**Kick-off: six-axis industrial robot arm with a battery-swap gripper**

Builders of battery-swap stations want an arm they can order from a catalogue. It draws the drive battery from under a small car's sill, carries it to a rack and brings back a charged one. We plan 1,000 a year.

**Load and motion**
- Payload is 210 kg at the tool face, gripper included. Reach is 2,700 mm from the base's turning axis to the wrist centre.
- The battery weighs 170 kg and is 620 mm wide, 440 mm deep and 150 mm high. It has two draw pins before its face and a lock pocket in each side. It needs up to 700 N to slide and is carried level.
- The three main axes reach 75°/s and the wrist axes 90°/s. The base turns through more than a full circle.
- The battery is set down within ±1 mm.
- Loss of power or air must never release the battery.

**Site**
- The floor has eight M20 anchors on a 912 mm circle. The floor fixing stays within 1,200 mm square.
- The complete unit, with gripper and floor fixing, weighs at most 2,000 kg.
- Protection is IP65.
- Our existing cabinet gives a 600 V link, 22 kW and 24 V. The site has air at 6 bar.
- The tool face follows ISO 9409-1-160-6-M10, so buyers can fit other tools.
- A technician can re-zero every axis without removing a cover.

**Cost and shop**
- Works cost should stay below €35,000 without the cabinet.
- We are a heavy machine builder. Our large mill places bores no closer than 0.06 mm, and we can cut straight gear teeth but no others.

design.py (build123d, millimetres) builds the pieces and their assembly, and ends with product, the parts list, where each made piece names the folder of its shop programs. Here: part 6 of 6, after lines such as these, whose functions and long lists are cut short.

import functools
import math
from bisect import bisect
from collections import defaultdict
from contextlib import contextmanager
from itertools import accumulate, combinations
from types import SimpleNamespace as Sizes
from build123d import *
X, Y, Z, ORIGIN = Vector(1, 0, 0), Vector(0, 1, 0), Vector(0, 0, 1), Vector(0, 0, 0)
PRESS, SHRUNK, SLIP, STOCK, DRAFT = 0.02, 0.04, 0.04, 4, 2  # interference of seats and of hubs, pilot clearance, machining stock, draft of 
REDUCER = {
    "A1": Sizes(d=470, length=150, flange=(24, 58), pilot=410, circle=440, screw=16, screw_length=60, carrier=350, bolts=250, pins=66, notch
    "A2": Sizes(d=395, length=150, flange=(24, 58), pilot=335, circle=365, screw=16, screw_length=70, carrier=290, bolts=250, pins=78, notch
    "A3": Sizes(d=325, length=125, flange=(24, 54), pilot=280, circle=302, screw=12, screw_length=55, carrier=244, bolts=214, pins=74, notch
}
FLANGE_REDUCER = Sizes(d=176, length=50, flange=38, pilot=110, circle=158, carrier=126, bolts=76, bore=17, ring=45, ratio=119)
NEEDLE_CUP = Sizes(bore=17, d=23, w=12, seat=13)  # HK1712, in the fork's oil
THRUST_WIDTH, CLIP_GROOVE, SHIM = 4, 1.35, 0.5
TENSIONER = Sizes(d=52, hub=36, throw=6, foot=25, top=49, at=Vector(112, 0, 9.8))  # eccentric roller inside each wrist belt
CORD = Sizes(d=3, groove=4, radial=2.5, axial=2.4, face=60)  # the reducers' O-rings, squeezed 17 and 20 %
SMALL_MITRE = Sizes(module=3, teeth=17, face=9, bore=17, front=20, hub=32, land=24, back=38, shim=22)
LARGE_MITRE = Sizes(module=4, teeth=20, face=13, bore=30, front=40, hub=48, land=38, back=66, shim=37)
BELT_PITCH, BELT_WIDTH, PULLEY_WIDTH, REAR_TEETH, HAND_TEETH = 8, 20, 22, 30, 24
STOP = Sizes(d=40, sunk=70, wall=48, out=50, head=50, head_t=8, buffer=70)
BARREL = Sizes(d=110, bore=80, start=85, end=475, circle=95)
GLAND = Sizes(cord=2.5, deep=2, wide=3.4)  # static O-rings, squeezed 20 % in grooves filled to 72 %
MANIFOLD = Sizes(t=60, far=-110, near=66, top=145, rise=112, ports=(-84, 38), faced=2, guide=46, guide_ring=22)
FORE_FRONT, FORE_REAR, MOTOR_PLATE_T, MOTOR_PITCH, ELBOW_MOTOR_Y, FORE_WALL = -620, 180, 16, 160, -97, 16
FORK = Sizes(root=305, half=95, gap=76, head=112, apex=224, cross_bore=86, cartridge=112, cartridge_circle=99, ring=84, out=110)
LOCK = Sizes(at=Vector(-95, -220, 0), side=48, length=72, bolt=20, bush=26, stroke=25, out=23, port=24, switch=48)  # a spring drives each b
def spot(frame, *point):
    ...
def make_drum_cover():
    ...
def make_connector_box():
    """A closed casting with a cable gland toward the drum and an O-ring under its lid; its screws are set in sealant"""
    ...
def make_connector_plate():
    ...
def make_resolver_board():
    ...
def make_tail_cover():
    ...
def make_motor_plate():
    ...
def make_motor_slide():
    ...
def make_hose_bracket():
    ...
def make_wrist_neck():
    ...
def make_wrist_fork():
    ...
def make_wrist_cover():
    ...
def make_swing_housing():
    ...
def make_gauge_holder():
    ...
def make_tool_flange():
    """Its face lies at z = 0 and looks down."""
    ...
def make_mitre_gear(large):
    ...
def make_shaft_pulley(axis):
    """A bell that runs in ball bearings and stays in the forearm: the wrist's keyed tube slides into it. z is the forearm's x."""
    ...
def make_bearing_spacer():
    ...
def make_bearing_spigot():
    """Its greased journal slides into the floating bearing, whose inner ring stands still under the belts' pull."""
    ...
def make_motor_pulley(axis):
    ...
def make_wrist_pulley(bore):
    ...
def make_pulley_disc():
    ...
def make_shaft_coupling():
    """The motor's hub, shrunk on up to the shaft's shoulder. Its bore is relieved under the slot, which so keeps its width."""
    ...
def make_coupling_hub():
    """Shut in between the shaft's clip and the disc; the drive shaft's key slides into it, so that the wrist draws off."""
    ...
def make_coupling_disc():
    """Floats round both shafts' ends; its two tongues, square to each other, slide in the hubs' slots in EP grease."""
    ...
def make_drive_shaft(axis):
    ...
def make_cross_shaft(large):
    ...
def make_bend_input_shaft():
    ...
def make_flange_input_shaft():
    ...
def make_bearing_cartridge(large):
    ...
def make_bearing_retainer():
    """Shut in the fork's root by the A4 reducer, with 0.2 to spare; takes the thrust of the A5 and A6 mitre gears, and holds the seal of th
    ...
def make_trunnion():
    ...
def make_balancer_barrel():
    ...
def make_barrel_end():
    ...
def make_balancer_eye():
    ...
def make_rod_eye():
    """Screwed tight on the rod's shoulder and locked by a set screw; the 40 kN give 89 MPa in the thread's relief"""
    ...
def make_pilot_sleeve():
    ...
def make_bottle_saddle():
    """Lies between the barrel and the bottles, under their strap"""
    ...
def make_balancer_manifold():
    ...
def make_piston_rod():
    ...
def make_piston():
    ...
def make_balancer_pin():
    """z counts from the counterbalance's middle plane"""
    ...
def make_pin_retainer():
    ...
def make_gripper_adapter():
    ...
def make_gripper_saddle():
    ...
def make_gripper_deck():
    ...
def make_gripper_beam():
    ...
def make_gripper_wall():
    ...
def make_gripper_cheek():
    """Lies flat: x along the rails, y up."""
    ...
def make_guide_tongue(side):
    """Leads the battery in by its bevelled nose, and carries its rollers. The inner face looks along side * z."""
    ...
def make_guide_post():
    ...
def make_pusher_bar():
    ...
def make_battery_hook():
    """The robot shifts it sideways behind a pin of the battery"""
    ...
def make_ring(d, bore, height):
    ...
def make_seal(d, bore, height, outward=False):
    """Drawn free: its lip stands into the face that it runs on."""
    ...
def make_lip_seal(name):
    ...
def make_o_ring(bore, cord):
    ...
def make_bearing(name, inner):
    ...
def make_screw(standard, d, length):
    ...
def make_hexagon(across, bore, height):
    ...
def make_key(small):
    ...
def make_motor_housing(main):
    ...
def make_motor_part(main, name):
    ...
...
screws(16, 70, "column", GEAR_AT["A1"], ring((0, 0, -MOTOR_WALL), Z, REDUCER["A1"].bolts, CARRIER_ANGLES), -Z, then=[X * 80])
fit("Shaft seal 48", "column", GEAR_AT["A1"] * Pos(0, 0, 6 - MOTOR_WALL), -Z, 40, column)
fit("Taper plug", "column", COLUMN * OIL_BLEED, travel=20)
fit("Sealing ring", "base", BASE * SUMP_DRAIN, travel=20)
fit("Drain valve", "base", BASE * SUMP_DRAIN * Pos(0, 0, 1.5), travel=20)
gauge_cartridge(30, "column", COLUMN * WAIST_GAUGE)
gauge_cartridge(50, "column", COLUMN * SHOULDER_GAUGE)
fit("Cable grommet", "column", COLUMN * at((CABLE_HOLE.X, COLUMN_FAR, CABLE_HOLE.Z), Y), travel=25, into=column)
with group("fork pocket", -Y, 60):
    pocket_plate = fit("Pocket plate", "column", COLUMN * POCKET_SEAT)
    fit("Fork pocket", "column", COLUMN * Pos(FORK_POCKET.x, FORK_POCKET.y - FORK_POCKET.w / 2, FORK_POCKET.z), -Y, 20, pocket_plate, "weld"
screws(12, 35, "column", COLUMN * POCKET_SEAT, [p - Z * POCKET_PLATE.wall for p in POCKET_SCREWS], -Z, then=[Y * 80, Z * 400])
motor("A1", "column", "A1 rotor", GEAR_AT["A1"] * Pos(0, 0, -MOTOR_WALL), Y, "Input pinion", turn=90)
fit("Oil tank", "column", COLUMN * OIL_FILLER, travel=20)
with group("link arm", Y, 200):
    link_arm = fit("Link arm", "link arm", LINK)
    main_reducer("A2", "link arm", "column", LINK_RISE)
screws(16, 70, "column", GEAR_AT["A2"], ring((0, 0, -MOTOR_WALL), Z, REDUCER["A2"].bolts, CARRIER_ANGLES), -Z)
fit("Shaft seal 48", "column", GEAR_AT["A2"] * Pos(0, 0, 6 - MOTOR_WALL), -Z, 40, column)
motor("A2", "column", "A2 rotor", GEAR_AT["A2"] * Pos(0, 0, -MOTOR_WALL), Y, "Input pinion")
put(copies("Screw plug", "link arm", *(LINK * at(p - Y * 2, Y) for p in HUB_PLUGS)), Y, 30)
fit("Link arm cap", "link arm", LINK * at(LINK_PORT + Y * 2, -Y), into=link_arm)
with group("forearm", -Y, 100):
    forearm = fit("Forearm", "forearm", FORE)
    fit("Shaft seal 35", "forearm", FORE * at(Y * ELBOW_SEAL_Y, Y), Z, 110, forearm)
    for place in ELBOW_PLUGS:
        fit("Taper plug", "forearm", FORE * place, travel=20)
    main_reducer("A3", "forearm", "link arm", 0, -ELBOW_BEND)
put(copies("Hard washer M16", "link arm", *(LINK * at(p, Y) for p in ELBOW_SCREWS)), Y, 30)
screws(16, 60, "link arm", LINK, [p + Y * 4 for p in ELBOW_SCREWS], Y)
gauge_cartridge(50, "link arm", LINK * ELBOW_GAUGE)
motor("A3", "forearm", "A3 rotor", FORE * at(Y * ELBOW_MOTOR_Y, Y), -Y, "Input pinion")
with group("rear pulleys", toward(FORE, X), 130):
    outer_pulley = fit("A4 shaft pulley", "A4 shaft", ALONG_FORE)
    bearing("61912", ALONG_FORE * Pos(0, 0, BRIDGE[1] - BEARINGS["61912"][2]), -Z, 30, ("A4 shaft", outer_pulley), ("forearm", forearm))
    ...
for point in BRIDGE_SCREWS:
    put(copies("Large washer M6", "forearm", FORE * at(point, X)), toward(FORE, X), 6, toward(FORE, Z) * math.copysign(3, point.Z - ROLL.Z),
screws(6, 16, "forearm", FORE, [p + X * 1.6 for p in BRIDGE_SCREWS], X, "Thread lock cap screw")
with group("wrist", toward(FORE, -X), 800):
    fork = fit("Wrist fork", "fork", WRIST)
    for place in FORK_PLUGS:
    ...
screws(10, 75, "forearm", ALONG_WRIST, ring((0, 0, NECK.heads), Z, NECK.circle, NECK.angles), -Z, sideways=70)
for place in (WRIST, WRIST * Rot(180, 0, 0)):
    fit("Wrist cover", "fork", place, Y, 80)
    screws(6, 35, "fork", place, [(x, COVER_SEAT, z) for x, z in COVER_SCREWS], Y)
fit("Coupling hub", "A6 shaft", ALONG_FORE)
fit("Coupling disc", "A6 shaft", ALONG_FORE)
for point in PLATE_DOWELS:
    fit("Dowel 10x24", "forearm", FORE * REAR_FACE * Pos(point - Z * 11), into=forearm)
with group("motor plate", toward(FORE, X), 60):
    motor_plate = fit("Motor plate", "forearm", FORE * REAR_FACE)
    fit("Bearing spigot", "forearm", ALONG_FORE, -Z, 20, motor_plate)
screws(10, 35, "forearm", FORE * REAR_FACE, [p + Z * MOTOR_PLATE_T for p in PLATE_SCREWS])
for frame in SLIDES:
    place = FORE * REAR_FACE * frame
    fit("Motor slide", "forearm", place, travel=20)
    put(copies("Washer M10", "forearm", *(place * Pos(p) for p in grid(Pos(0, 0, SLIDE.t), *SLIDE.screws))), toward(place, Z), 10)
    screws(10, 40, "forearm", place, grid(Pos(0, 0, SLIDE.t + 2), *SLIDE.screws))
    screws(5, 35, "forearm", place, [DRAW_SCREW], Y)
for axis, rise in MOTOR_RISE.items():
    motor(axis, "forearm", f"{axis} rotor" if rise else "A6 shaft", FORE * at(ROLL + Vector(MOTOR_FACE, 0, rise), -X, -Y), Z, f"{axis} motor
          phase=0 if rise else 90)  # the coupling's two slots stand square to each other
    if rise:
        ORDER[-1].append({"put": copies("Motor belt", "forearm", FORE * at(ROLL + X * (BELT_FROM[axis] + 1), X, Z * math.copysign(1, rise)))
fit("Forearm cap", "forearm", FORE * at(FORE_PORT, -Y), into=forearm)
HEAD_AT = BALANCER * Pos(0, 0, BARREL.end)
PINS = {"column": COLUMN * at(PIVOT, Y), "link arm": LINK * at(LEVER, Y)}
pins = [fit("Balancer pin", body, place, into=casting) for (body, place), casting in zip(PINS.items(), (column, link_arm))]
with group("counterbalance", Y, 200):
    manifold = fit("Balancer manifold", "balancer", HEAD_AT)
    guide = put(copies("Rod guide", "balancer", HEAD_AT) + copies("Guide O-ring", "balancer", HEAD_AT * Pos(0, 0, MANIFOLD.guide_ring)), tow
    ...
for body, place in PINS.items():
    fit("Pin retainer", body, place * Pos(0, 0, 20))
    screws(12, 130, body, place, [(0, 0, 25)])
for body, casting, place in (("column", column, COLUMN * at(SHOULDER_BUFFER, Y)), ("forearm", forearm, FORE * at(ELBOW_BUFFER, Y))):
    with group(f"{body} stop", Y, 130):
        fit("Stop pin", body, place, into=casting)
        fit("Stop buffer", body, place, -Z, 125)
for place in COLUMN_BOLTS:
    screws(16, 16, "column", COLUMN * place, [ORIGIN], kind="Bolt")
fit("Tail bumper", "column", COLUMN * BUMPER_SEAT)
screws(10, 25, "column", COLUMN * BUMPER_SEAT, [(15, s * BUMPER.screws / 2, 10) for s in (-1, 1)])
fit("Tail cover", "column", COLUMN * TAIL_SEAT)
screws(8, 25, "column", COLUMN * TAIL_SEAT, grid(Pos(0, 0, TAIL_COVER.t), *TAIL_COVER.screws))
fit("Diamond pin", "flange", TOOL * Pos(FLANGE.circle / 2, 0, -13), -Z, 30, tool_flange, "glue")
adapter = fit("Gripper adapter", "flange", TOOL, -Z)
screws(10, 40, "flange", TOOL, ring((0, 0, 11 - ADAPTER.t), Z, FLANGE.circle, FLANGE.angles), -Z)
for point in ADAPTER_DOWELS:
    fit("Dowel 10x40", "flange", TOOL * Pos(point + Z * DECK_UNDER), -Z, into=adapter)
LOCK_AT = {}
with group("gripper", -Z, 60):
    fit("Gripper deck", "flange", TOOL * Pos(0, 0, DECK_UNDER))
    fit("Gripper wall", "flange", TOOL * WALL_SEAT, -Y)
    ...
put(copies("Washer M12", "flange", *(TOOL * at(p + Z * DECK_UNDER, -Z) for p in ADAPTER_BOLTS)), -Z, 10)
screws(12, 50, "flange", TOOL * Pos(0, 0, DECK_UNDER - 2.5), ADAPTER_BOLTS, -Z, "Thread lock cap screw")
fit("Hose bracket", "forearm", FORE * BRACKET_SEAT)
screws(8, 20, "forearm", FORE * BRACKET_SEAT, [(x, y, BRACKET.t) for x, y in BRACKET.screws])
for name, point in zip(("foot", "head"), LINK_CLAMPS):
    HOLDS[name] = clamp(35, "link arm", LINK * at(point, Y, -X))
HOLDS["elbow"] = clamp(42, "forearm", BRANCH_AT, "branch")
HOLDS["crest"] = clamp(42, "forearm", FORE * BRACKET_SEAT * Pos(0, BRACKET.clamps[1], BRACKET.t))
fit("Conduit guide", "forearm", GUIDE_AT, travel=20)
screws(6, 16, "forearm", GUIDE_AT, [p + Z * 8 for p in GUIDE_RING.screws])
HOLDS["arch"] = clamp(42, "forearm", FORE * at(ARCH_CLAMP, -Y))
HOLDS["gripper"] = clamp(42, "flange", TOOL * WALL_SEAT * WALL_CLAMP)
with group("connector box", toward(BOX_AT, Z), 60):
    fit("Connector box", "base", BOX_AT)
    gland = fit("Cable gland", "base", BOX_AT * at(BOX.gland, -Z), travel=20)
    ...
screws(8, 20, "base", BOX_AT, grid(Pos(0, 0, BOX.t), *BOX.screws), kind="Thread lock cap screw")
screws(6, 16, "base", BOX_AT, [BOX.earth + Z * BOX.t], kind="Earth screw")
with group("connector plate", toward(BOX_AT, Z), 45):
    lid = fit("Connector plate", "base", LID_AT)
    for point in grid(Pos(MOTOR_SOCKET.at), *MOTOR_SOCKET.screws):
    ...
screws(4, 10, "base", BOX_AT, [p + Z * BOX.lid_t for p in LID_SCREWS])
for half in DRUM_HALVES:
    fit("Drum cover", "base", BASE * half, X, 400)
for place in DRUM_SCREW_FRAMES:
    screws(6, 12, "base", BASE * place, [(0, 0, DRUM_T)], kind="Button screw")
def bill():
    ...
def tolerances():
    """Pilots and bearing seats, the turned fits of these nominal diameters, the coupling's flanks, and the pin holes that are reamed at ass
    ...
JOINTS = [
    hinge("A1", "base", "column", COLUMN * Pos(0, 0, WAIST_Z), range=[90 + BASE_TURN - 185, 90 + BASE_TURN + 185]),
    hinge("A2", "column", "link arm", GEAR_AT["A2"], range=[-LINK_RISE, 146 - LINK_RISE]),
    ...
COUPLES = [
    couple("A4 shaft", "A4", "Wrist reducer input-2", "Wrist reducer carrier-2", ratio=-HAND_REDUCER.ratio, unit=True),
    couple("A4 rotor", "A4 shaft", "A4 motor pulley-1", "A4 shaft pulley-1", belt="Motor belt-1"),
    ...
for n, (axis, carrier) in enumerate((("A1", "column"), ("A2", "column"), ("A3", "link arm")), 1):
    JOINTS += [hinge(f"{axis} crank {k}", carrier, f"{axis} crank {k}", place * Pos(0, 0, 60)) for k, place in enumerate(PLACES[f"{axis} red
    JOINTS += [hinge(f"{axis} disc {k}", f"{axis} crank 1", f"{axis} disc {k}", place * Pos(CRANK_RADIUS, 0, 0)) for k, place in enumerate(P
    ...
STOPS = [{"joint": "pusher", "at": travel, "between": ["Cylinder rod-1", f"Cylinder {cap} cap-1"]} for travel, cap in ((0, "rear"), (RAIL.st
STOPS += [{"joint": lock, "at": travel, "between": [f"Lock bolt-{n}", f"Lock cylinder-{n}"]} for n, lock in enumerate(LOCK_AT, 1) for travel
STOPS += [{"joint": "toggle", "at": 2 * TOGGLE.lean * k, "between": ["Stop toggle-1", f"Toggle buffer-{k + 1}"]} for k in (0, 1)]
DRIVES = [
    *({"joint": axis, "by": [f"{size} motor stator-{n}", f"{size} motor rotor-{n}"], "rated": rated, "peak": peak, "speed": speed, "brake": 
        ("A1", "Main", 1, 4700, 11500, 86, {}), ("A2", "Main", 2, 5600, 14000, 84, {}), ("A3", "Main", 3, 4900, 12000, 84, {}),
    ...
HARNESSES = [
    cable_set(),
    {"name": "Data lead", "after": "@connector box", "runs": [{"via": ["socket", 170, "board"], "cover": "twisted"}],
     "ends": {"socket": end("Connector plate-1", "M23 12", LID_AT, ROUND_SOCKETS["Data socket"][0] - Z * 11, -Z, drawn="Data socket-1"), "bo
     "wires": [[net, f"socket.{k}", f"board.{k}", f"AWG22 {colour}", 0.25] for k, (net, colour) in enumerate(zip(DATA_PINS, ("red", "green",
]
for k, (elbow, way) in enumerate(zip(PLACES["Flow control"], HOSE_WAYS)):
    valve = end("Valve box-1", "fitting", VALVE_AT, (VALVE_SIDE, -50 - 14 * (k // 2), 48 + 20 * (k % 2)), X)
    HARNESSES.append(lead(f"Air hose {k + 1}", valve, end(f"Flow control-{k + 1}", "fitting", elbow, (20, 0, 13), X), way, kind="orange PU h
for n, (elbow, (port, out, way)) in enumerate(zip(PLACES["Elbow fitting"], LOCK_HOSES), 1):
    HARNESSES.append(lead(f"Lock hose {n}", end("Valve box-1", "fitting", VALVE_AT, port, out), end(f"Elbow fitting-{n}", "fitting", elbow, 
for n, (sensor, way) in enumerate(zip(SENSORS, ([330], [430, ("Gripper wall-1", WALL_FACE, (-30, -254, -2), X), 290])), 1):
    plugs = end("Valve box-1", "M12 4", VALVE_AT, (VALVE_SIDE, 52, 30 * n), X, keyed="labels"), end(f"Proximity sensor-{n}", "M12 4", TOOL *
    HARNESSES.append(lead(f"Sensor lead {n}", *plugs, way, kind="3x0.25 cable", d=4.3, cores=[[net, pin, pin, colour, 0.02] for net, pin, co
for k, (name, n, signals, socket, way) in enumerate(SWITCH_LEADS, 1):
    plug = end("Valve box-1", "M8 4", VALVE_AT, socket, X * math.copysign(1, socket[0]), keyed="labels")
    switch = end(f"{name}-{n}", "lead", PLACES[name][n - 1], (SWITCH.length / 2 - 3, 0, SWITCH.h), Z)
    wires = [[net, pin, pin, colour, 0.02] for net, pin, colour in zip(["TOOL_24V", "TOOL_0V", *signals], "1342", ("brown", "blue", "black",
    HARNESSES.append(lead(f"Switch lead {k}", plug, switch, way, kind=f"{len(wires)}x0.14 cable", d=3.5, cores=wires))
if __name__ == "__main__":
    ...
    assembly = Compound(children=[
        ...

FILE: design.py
        *[place * make_reducer_case("A3") for place in PLACES["A3 reducer case"]],  # A3 reducer case
        *[place * make_reducer_carrier("A3") for place in PLACES["A3 reducer carrier"]],  # A3 reducer carrier
        *[place * make_seal(*race(REDUCER["A3"])[:2], 12) for place in PLACES["A3 output seal"]],  # A3 output seal
        *[place * make_ring(*race(REDUCER["A3"])[:3]) for place in PLACES["A3 main bearing"]],  # A3 main bearing
        *[place * make_reducer_crank("A3") for place in PLACES["A3 reducer crank"]],  # A3 reducer crank
        *[place * make_reducer_disc("A3") for place in PLACES["A3 reducer disc"]],  # A3 reducer disc
        *[place * make_o_ring(REDUCER["A3"].pilot - 2 * CORD.radial, CORD.d) for place in PLACES["A3 case O-ring"]],  # A3 case O-ring
        *[place * make_screw("ISO4762", 12, 55) for place in PLACES["Cap screw M12x55"]],  # Cap screw M12x55
        *[place * make_ring(30, 17, 4) for place in PLACES["Hard washer M16"]],  # Hard washer M16
        *[place * make_shaft_pulley("A4") for place in PLACES["A4 shaft pulley"]],  # A4 shaft pulley
        *[place * make_bearing("61912", True) for place in PLACES["Bearing 61912 inner"]],  # Bearing 61912 inner
        *[place * make_bearing("61912", False) for place in PLACES["Bearing 61912 outer"]],  # Bearing 61912 outer
        *[place * make_bearing("61809", True) for place in PLACES["Bearing 61809 inner"]],  # Bearing 61809 inner
        *[place * make_bearing("61809", False) for place in PLACES["Bearing 61809 outer"]],  # Bearing 61809 outer
        *[place * make_shaft_pulley("A5") for place in PLACES["A5 shaft pulley"]],  # A5 shaft pulley
        *[place * make_bearing_spacer() for place in PLACES["Bearing spacer"]],  # Bearing spacer
        *[place * make_ring(18, 6.4, 1.6) for place in PLACES["Large washer M6"]],  # Large washer M6
        *[place * make_screw("ISO4762", 6, 16) for place in PLACES["Thread lock cap screw M6x16"]],  # Thread lock cap screw M6x16
        *[place * make_wrist_fork() for place in PLACES["Wrist fork"]],  # Wrist fork
        *[place * make_bend_buffer() for place in PLACES["Bend buffer"]],  # Bend buffer
        *[place * make_gauge_cartridge(20) for place in PLACES["Gauge cartridge 20"]],  # Gauge cartridge 20
        *[place * make_swing_housing() for place in PLACES["Swing housing"]],  # Swing housing
        *[place * make_flange_input_shaft() for place in PLACES["Flange input shaft"]],  # Flange input shaft
        *[place * make_bearing("6403", True) for place in PLACES["Bearing 6403 inner"]],  # Bearing 6403 inner
        *[place * make_bearing("6403", False) for place in PLACES["Bearing 6403 outer"]],  # Bearing 6403 outer
        *[place * make_key(True) for place in PLACES["Key 5x5"]],  # Key 5x5
        *[place * make_mitre_gear(False) for place in PLACES["Small mitre gear"]],  # Small mitre gear
        *[place * make_ring(SMALL_MITRE.shim, SMALL_MITRE.bore + 0.1, SHIM) for place in PLACES["Shim 17"]],  # Shim 17
        *[place * make_flange_reducer("case") for place in PLACES["Flange reducer case"]],  # Flange reducer case
        *[place * make_o_ring(FLANGE_REDUCER.pilot - 2 * GLAND.deep, GLAND.cord) for place in PLACES["Flange reducer O-ring"]],  # Flange reducer O-ring
        *[place * make_flange_reducer("carrier") for place in PLACES["Flange reducer carrier"]],  # Flange reducer carrier
        *[place * make_flange_reducer("input") for place in PLACES["Flange reducer input"]],  # Flange reducer input
        *[place * make_screw("ISO4762", 8, 35) for place in PLACES["Cap screw M8x35"]],  # Cap screw M8x35
        *[place * make_tool_flange() for place in PLACES["Tool flange"]],  # Tool flange
        *[place * make_gauge_holder() for place in PLACES["Gauge holder"]],  # Gauge holder
        *[place * make_ring(5, 0, 20) for place in PLACES["Dowel 5x20"]],  # Dowel 5x20
        *[place * make_gauge_cartridge(11) for place in PLACES["Gauge cartridge 11"]],  # Gauge cartridge 11
        *[place * make_screw("ISO4762", 10, 25) for place in PLACES["Thread lock cap screw M10x25"]],  # Thread lock cap screw M10x25
        *[place * make_hand_reducer("case") for place in PLACES["Wrist reducer case"]],  # Wrist reducer case
        *[place * make_hand_reducer("carrier") for place in PLACES["Wrist reducer carrier"]],  # Wrist reducer carrier
        *[place * make_hand_reducer("input") for place in PLACES["Wrist reducer input"]],  # Wrist reducer input
        *[place * make_screw("ISO4762", 8, 30) for place in PLACES["Cap screw M8x30"]],  # Cap screw M8x30
        *[place * make_screw("ISO4762", 12, 70) for place in PLACES["Cap screw M12x70"]],  # Cap screw M12x70
        *[place * make_bend_input_shaft() for place in PLACES["Bend input shaft"]],  # Bend input shaft
        *[place * make_key(False) for place in PLACES["Key 8x5"]],  # Key 8x5
        *[place * make_wrist_pulley(30) for place in PLACES["Wrist pulley 30"]],  # Wrist pulley 30
        *[place * make_pulley_disc() for place in PLACES["Pulley disc"]],  # Pulley disc
        *[place * make_screw("ISO7380", 6, 12) for place in PLACES["Thread lock button screw M6x12"]],  # Thread lock button screw M6x12
        *[place * make_trunnion() for place in PLACES["Trunnion"]],  # Trunnion
        *[place * make_o_ring(58, GLAND.cord) for place in PLACES["O-ring 58x2.5"]],  # O-ring 58x2.5
        *[place * make_lip_seal("Small cartridge seal") for place in PLACES["Small cartridge seal"]],  # Small cartridge seal
        *[place * make_bearing("6203", True) for place in PLACES["Bearing 6203 inner"]],  # Bearing 6203 inner
        *[place * make_bearing("6203", False) for place in PLACES["Bearing 6203 outer"]],  # Bearing 6203 outer
        *[place * make_cross_shaft(False) for place in PLACES["Small cross shaft"]],  # Small cross shaft
        *[place * make_screw("ISO4762", 8, 40) for place in PLACES["Cap screw M8x40"]],  # Cap screw M8x40
        *[place * make_bearing("61820", True) for place in PLACES["Bearing 61820 inner"]],  # Bearing 61820 inner
        *[place * make_bearing("61820", False) for place in PLACES["Bearing 61820 outer"]],  # Bearing 61820 outer
        *[place * make_wrist_pulley(17) for place in PLACES["Wrist pulley 17"]],  # Wrist pulley 17
        *[place * make_mitre_gear(True) for place in PLACES["Large mitre gear"]],  # Large mitre gear
        *[place * make_ring(LARGE_MITRE.shim, LARGE_MITRE.bore + 0.1, SHIM) for place in PLACES["Shim 30"]],  # Shim 30
        *[place * make_drive_shaft("A5") for place in PLACES["A5 drive tube"]],  # A5 drive tube
        *[place * make_bearing("6006", True) for place in PLACES["Bearing 6006 inner"]],  # Bearing 6006 inner
        *[place * make_bearing("6006", False) for place in PLACES["Bearing 6006 outer"]],  # Bearing 6006 outer
        *[place * make_ring(22 - SLIP, 17.1, 20) for place in PLACES["Steady bush"]],  # Steady bush
        *[place * make_lip_seal("Core shaft seal") for place in PLACES["Core shaft seal"]],  # Core shaft seal
        *[place * make_ring(NEEDLE_CUP.d + PRESS, NEEDLE_CUP.bore + 0.06, NEEDLE_CUP.w) for place in PLACES["Needle bearing HK1712"]],  # Needle bearing HK1712
        *[place * make_drive_shaft("A6") for place in PLACES["A6 drive shaft"]],  # A6 drive shaft
        *[place * make_ring(29.7, 17.1, THRUST_WIDTH) for place in PLACES["Thrust bearing"]],  # Thrust bearing
        *[place * make_bearing("61803", True) for place in PLACES["Bearing 61803 inner"]],  # Bearing 61803 inner
        *[place * make_bearing("61803", False) for place in PLACES["Bearing 61803 outer"]],  # Bearing 61803 outer
        *[place * make_shaft_clip() for place in PLACES["Shaft clip"]],  # Shaft clip
        *[place * make_bearing_retainer() for place in PLACES["Bearing retainer"]],  # Bearing retainer
        *[place * make_lip_seal("Tube seal") for place in PLACES["Tube seal"]],  # Tube seal
        *[place * make_o_ring(69, 1.5) for place in PLACES["O-ring 69x1.5"]],  # O-ring 69x1.5
        *[place * make_bearing_cartridge(True) for place in PLACES["Large cartridge"]],  # Large cartridge
        *[place * make_o_ring(82, GLAND.cord) for place in PLACES["O-ring 82x2.5"]],  # O-ring 82x2.5
        *[place * make_lip_seal("Large cartridge seal") for place in PLACES["Large cartridge seal"]],  # Large cartridge seal
        *[place * make_cross_shaft(True) for place in PLACES["Large cross shaft"]],  # Large cross shaft
        *[place * make_screw("ISO4762", 6, 25) for place in PLACES["Cap screw M6x25"]],  # Cap screw M6x25
        *[place * make_belt(HAND_TEETH, FORK.apex) for place in PLACES["Wrist belt"]],  # Wrist belt
        *[place * make_tensioner_hub() for place in PLACES["Tensioner hub"]],  # Tensioner hub
        *[place * make_ring(TENSIONER.d, TENSIONER.hub, TENSIONER.top - TENSIONER.foot) for place in PLACES["Tensioner roller"]],  # Tensioner roller
        *[place * make_screw("ISO4762", 8, 55) for place in PLACES["Thread lock cap screw M8x55"]],  # Thread lock cap screw M8x55
        *[place * make_bearing_cartridge(False) for place in PLACES["Small cartridge"]],  # Small cartridge
        *[place * make_wrist_neck() for place in PLACES["Wrist neck"]],  # Wrist neck
        *[place * make_drive_shaft("A4") for place in PLACES["A4 drive tube"]],  # A4 drive tube
        *[place * make_screw("ISO4762", 10, 75) for place in PLACES["Cap screw M10x75"]],  # Cap screw M10x75
        *[place * make_wrist_cover() for place in PLACES["Wrist cover"]],  # Wrist cover
        *[place * make_screw("ISO4762", 6, 35) for place in PLACES["Cap screw M6x35"]],  # Cap screw M6x35
        *[place * make_ring(10, 0, 24) for place in PLACES["Dowel 10x24"]],  # Dowel 10x24
        *[place * make_motor_plate() for place in PLACES["Motor plate"]],  # Motor plate
        *[place * make_bearing_spigot() for place in PLACES["Bearing spigot"]],  # Bearing spigot
        *[place * make_screw("ISO4762", 10, 35) for place in PLACES["Cap screw M10x35"]],  # Cap screw M10x35
        *[place * make_motor_slide() for place in PLACES["Motor slide"]],  # Motor slide
        *[place * make_ring(20, 10.5, 2) for place in PLACES["Washer M10"]],  # Washer M10
        *[place * make_screw("ISO4762", 10, 40) for place in PLACES["Cap screw M10x40"]],  # Cap screw M10x40
        *[place * make_screw("ISO4762", 5, 35) for place in PLACES["Cap screw M5x35"]],  # Cap screw M5x35
        *[place * make_motor_housing(False) for place in PLACES["Wrist motor housing"]],  # Wrist motor housing
        *[place * make_motor_part(False, "stator") for place in PLACES["Wrist motor stator"]],  # Wrist motor stator
        *[place * make_motor_part(False, "brake") for place in PLACES["Wrist motor brake"]],  # Wrist motor brake
        *[place * make_motor_part(False, "resolver") for place in PLACES["Wrist motor resolver"]],  # Wrist motor resolver
        *[place * make_motor_part(False, "rotor") for place in PLACES["Wrist motor rotor"]],  # Wrist motor rotor
        *[place * make_motor_socket() for place in PLACES["Wrist motor socket"]],  # Wrist motor socket
        *[place * make_motor_pulley("A4") for place in PLACES["A4 motor pulley"]],  # A4 motor pulley
        *[place * make_screw("ISO4026", 6, 10) for place in PLACES["Thread lock set screw M6x10"]],  # Thread lock set screw M6x10
        *[place * make_screw("ISO4762", 8, 20) for place in PLACES["Cap screw M8x20"]],  # Cap screw M8x20
        *[place * make_belt(REAR_TEETH, MOTOR_PITCH) for place in PLACES["Motor belt"]],  # Motor belt
        *[place * make_motor_pulley("A5") for place in PLACES["A5 motor pulley"]],  # A5 motor pulley
        *[place * make_coupling_hub() for place in PLACES["Coupling hub"]],  # Coupling hub
        *[place * make_coupling_disc() for place in PLACES["Coupling disc"]],  # Coupling disc
        *[place * make_shaft_coupling() for place in PLACES["Shaft coupling"]],  # Shaft coupling
        *[place * make_screw("ISO4762", 8, 25) for place in PLACES["Cap screw M8x25"]],  # Cap screw M8x25
        *[place * make_round_cap(80, 100, 12) for place in PLACES["Forearm cap"]],  # Forearm cap
        *[place * make_balancer_pin() for place in PLACES["Balancer pin"]],  # Balancer pin
        *[place * make_balancer_manifold() for place in PLACES["Balancer manifold"]],  # Balancer manifold
        *[place * make_rod_guide() for place in PLACES["Rod guide"]],  # Rod guide
        *[place * make_o_ring(42, 2.5) for place in PLACES["Guide O-ring"]],  # Guide O-ring
        *[place * make_piston_rod() for place in PLACES["Piston rod"]],  # Piston rod
        *[place * make_rod_eye() for place in PLACES["Rod eye"]],  # Rod eye
        *[place * make_pilot_sleeve() for place in PLACES["Pilot sleeve"]],  # Pilot sleeve
        *[place * make_o_ring(76, GLAND.cord) for place in PLACES["O-ring 76x2.5"]],  # O-ring 76x2.5
        *[place * make_piston() for place in PLACES["Piston"]],  # Piston
        *[place * make_o_ring(35, GLAND.cord) for place in PLACES["O-ring 35x2.5"]],  # O-ring 35x2.5
        *[place * make_screw("ISO4762", 16, 40) for place in PLACES["Thread lock cap screw M16x40"]],  # Thread lock cap screw M16x40
        *[place * make_seal(BARREL.bore, 70, 8, True) for place in PLACES["Piston seal"]],  # Piston seal
        *[place * make_balancer_barrel() for place in PLACES["Balancer barrel"]],  # Balancer barrel
        *[place * make_screw("ISO4762", 8, 75) for place in PLACES["Cap screw M8x75"]],  # Cap screw M8x75
        *[place * make_bottle_saddle() for place in PLACES["Bottle saddle"]],  # Bottle saddle
        *[place * make_accumulator() for place in PLACES["Accumulator"]],  # Accumulator
        *[place * make_gauge() for place in PLACES["Pressure gauge"]],  # Pressure gauge
        *[place * make_bottle_strap() for place in PLACES["Bottle strap"]],  # Bottle strap
        *[place * make_barrel_end() for place in PLACES["Barrel end"]],  # Barrel end
        *[place * make_balancer_eye() for place in PLACES["Balancer eye"]],  # Balancer eye
        *[place * make_breather() for place in PLACES["Breather filter"]],  # Breather filter
        *[place * make_filling_valve() for place in PLACES["Filling valve"]],  # Filling valve
        *[place * make_plug() for place in PLACES["Bursting plug"]],  # Bursting plug
        *[place * make_grease_nipple() for place in PLACES["Grease nipple"]],  # Grease nipple
        *[place * make_bearing("NNF5009", True) for place in PLACES["Bearing NNF5009 inner"]],  # Bearing NNF5009 inner
        *[place * make_bearing("NNF5009", False) for place in PLACES["Bearing NNF5009 outer"]],  # Bearing NNF5009 outer
        *[place * make_pin_retainer() for place in PLACES["Pin retainer"]],  # Pin retainer
        *[place * make_screw("ISO4762", 12, 130) for place in PLACES["Cap screw M12x130"]],  # Cap screw M12x130
        *[place * make_ring(STOP.buffer, STOP.d, STOP.out) for place in PLACES["Stop buffer"]],  # Stop buffer
        *[place * make_screw("ISO4017", 16, 16) for place in PLACES["Bolt M16x16"]],  # Bolt M16x16
        *[place * make_bumper() for place in PLACES["Tail bumper"]],  # Tail bumper
        *[place * make_screw("ISO4762", 10, 25) for place in PLACES["Cap screw M10x25"]],  # Cap screw M10x25
        *[place * make_tail_cover() for place in PLACES["Tail cover"]],  # Tail cover
        *[place * make_diamond_pin() for place in PLACES["Diamond pin"]],  # Diamond pin
        *[place * make_gripper_adapter() for place in PLACES["Gripper adapter"]],  # Gripper adapter
        *[place * make_ring(10, 0, 40) for place in PLACES["Dowel 10x40"]],  # Dowel 10x40
        *[place * make_gripper_deck() for place in PLACES["Gripper deck"]],  # Gripper deck
        *[place * make_gripper_wall() for place in PLACES["Gripper wall"]],  # Gripper wall
        *[place * make_gripper_beam() for place in PLACES["Gripper beam"]],  # Gripper beam
        *[place * make_gripper_cheek() for place in PLACES["Gripper cheek"]],  # Gripper cheek
        *[place * make_guide_tongue(-1) for place in PLACES["Guide tongue"]],  # Guide tongue
        *[place * make_roller() for place in PLACES["Track roller"]],  # Track roller
        *[place * make_ring(24, 13, 2.5) for place in PLACES["Washer M12"]],  # Washer M12
        *[place * make_hexagon(18, 12, 6) for place in PLACES["Lock nut M12"]],  # Lock nut M12
        *[place * make_lock("body") for place in PLACES["Lock cylinder"]],  # Lock cylinder
        *[place * make_lock("bolt") for place in PLACES["Lock bolt"]],  # Lock bolt
        *[place * make_slot_switch() for place in PLACES["Lock switch"]],  # Lock switch
        *[place * make_screw("ISO4762", 6, 80) for place in PLACES["Cap screw M6x80"]],  # Cap screw M6x80
        *[place * make_elbow_fitting(False) for place in PLACES["Elbow fitting"]],  # Elbow fitting
        *[place * make_guide_tongue(1) for place in PLACES["Far guide tongue"]],  # Far guide tongue
        *[place * make_gripper_saddle() for place in PLACES["Gripper saddle"]],  # Gripper saddle
        *[place * make_guide_post() for place in PLACES["Guide post"]],  # Guide post
        *[place * make_proximity_sensor() for place in PLACES["Proximity sensor"]],  # Proximity sensor
        *[place * make_thin_nut(18, 1, 24, 4) for place in PLACES["Sensor nut"]],  # Sensor nut
        *[place * make_shock_absorber() for place in PLACES["Shock absorber"]],  # Shock absorber
        *[place * make_hexagon(24, 16, 8) for place in PLACES["Lock nut M16"]],  # Lock nut M16
        *[place * make_valve_box() for place in PLACES["Valve box"]],  # Valve box
        *[place * make_valve_box_lid() for place in PLACES["Valve box lid"]],  # Valve box lid
        *[place * make_screw("ISO4762", 4, 16) for place in PLACES["Cap screw M4x16"]],  # Cap screw M4x16
        *[place * make_screw("ISO7380", 8, 25) for place in PLACES["Button screw M8x25"]],  # Button screw M8x25
        *[place * make_rail("barrel") for place in PLACES["Cylinder barrel"]],  # Cylinder barrel
        *[place * make_rail("front") for place in PLACES["Cylinder front cap"]],  # Cylinder front cap
        *[place * make_rail("rear") for place in PLACES["Cylinder rear cap"]],  # Cylinder rear cap
        *[place * make_rail("rod") for place in PLACES["Cylinder rod"]],  # Cylinder rod
        *[place * make_slot_switch() for place in PLACES["Pusher switch"]],  # Pusher switch
        *[place * make_elbow_fitting(True) for place in PLACES["Flow control"]],  # Flow control
        *[place * make_hexagon(16, 10, 5) for place in PLACES["Lock nut M10"]],  # Lock nut M10
        *[place * make_pusher_bar() for place in PLACES["Pusher bar"]],  # Pusher bar
        *[place * make_battery_hook() for place in PLACES["Battery hook"]],  # Battery hook
        *[place * make_screw("ISO4762", 6, 20) for place in PLACES["Cap screw M6x20"]],  # Cap screw M6x20
        *[place * make_hexagon(16, 10, 8.4) for place in PLACES["Nut M10"]],  # Nut M10
        *[place * make_screw("ISO4762", 12, 50) for place in PLACES["Thread lock cap screw M12x50"]],  # Thread lock cap screw M12x50
        *[place * make_hose_bracket() for place in PLACES["Hose bracket"]],  # Hose bracket
        *[place * make_clamp(35) for place in PLACES["Conduit clamp 35"]],  # Conduit clamp 35
        *[place * make_conduit_branch() for place in PLACES["Conduit branch 42"]],  # Conduit branch 42
        *[place * make_clamp(42) for place in PLACES["Conduit clamp 42"]],  # Conduit clamp 42
        *[place * make_conduit_guide() for place in PLACES["Conduit guide"]],  # Conduit guide
        *[place * make_screw("ISO4762", 6, 16) for place in PLACES["Cap screw M6x16"]],  # Cap screw M6x16
        *[place * make_connector_box() for place in PLACES["Connector box"]],  # Connector box
        *[place * make_cable_gland() for place in PLACES["Cable gland"]],  # Cable gland
        *[place * make_thin_nut(63, 1.5, 70, 6) for place in PLACES["Gland nut"]],  # Gland nut
        *[place * make_lid_seal() for place in PLACES["Lid seal"]],  # Lid seal
        *[place * make_standoff() for place in PLACES["Standoff M3x10"]],  # Standoff M3x10
        *[place * make_resolver_board() for place in PLACES["Resolver board"]],  # Resolver board
        *[place * make_screw("ISO4762", 3, 6) for place in PLACES["Cap screw M3x6"]],  # Cap screw M3x6
        *[place * make_screw("ISO4762", 8, 20) for place in PLACES["Thread lock cap screw M8x20"]],  # Thread lock cap screw M8x20
        *[place * make_screw("ISO4762", 6, 16) for place in PLACES["Earth screw M6x16"]],  # Earth screw M6x16
        *[place * make_connector_plate() for place in PLACES["Connector plate"]],  # Connector plate
        *[place * make_clinch_nut() for place in PLACES["Clinch nut"]],  # Clinch nut
        *[place * make_motor_inlet() for place in PLACES["Motor inlet"]],  # Motor inlet
        *[place * make_screw("ISO4762", 4, 10) for place in PLACES["Cap screw M4x10"]],  # Cap screw M4x10
        *[place * make_round_socket(20) for place in PLACES["Data socket"]],  # Data socket
        *[place * make_hexagon(30, 20, 10) for place in PLACES["Lock nut M20"]],  # Lock nut M20
        *[place * make_round_socket(16) for place in PLACES["Tool socket"]],  # Tool socket
        *[place * make_round_socket(16) for place in PLACES["Air inlet"]],  # Air inlet
        *[place * make_drum_cover() for place in PLACES["Drum cover"]],  # Drum cover
        *[place * make_screw("ISO7380", 6, 12) for place in PLACES["Button screw M6x12"]],  # Button screw M6x12
    ])

    product = {
        "name": "Six-axis industrial robot arm, 210 kg, with battery-swap gripper",
        "yearly": 1000,
        "pieces": bill(),
        "bodies": BODIES,
        "joins": JOINS,
        "joints": JOINTS,
        "couples": COUPLES,
        "loops": [{"between": ["balancer rod", "link arm"], "at": PINS["link arm"].position, "axis": Y}],
        "stops": STOPS,
        "followers": [{"joint": "toggle", "between": ["Stop toggle-1", "Stop dog-1"], "pushed": True}],
        "drives": DRIVES,
        "tools": [{"on": "Tool flange-1", "at": TOOL.position, "payload_kg": 170}],  # the battery; with the gripper's 47 kg it is 3 % over the nominal 210 kg, and asks 82 % of A3's rated torque
        "harnesses": HARNESSES,
        "tolerances": tolerances(),
        "order": ORDER[0],
        "stands": False,
        "mounted": ["Floor plate-1"],  # on eight anchors, which belong to the floor
        "show": [
            {"move": {"pusher": 400, **dict.fromkeys(LOCK_AT, LOCK.stroke)}, "seconds": 1.4},
            {"move": {"pusher": 0}, "seconds": 1.4},
            {"move": dict.fromkeys(LOCK_AT, 0), "seconds": 0.4},
            {"move": {"A2": 35, "A3": -10, "A5": -25}, "seconds": 1},
            {"move": {"A1": 110, "A2": 45, "A3": 10, "A4": 40, "A5": -45, "A6": 120}, "seconds": 1.8},
            {"move": {"A1": 0, "A2": 0, "A3": 0, "A4": 0, "A5": 0, "A6": 0}, "seconds": 2},
        ],
        "spec": {"grams": 1657000, "volts": 600, "watts": 22000, "mates": [["Tool flange-1", "PCD 160"]],  # robot 1267 kg, floor plate 343 kg, gripper 47 kg
                 "ip": 65,  # the covers' flange sealant is not drawn
                 "flows": [{"of": "oil", "bar": 100, "in": spot(HEAD_AT, 0, 30, -20), "out": spot(HEAD_AT, MANIFOLD.ports[1], MANIFOLD.rise, -60), "bore": 7}]},
    }
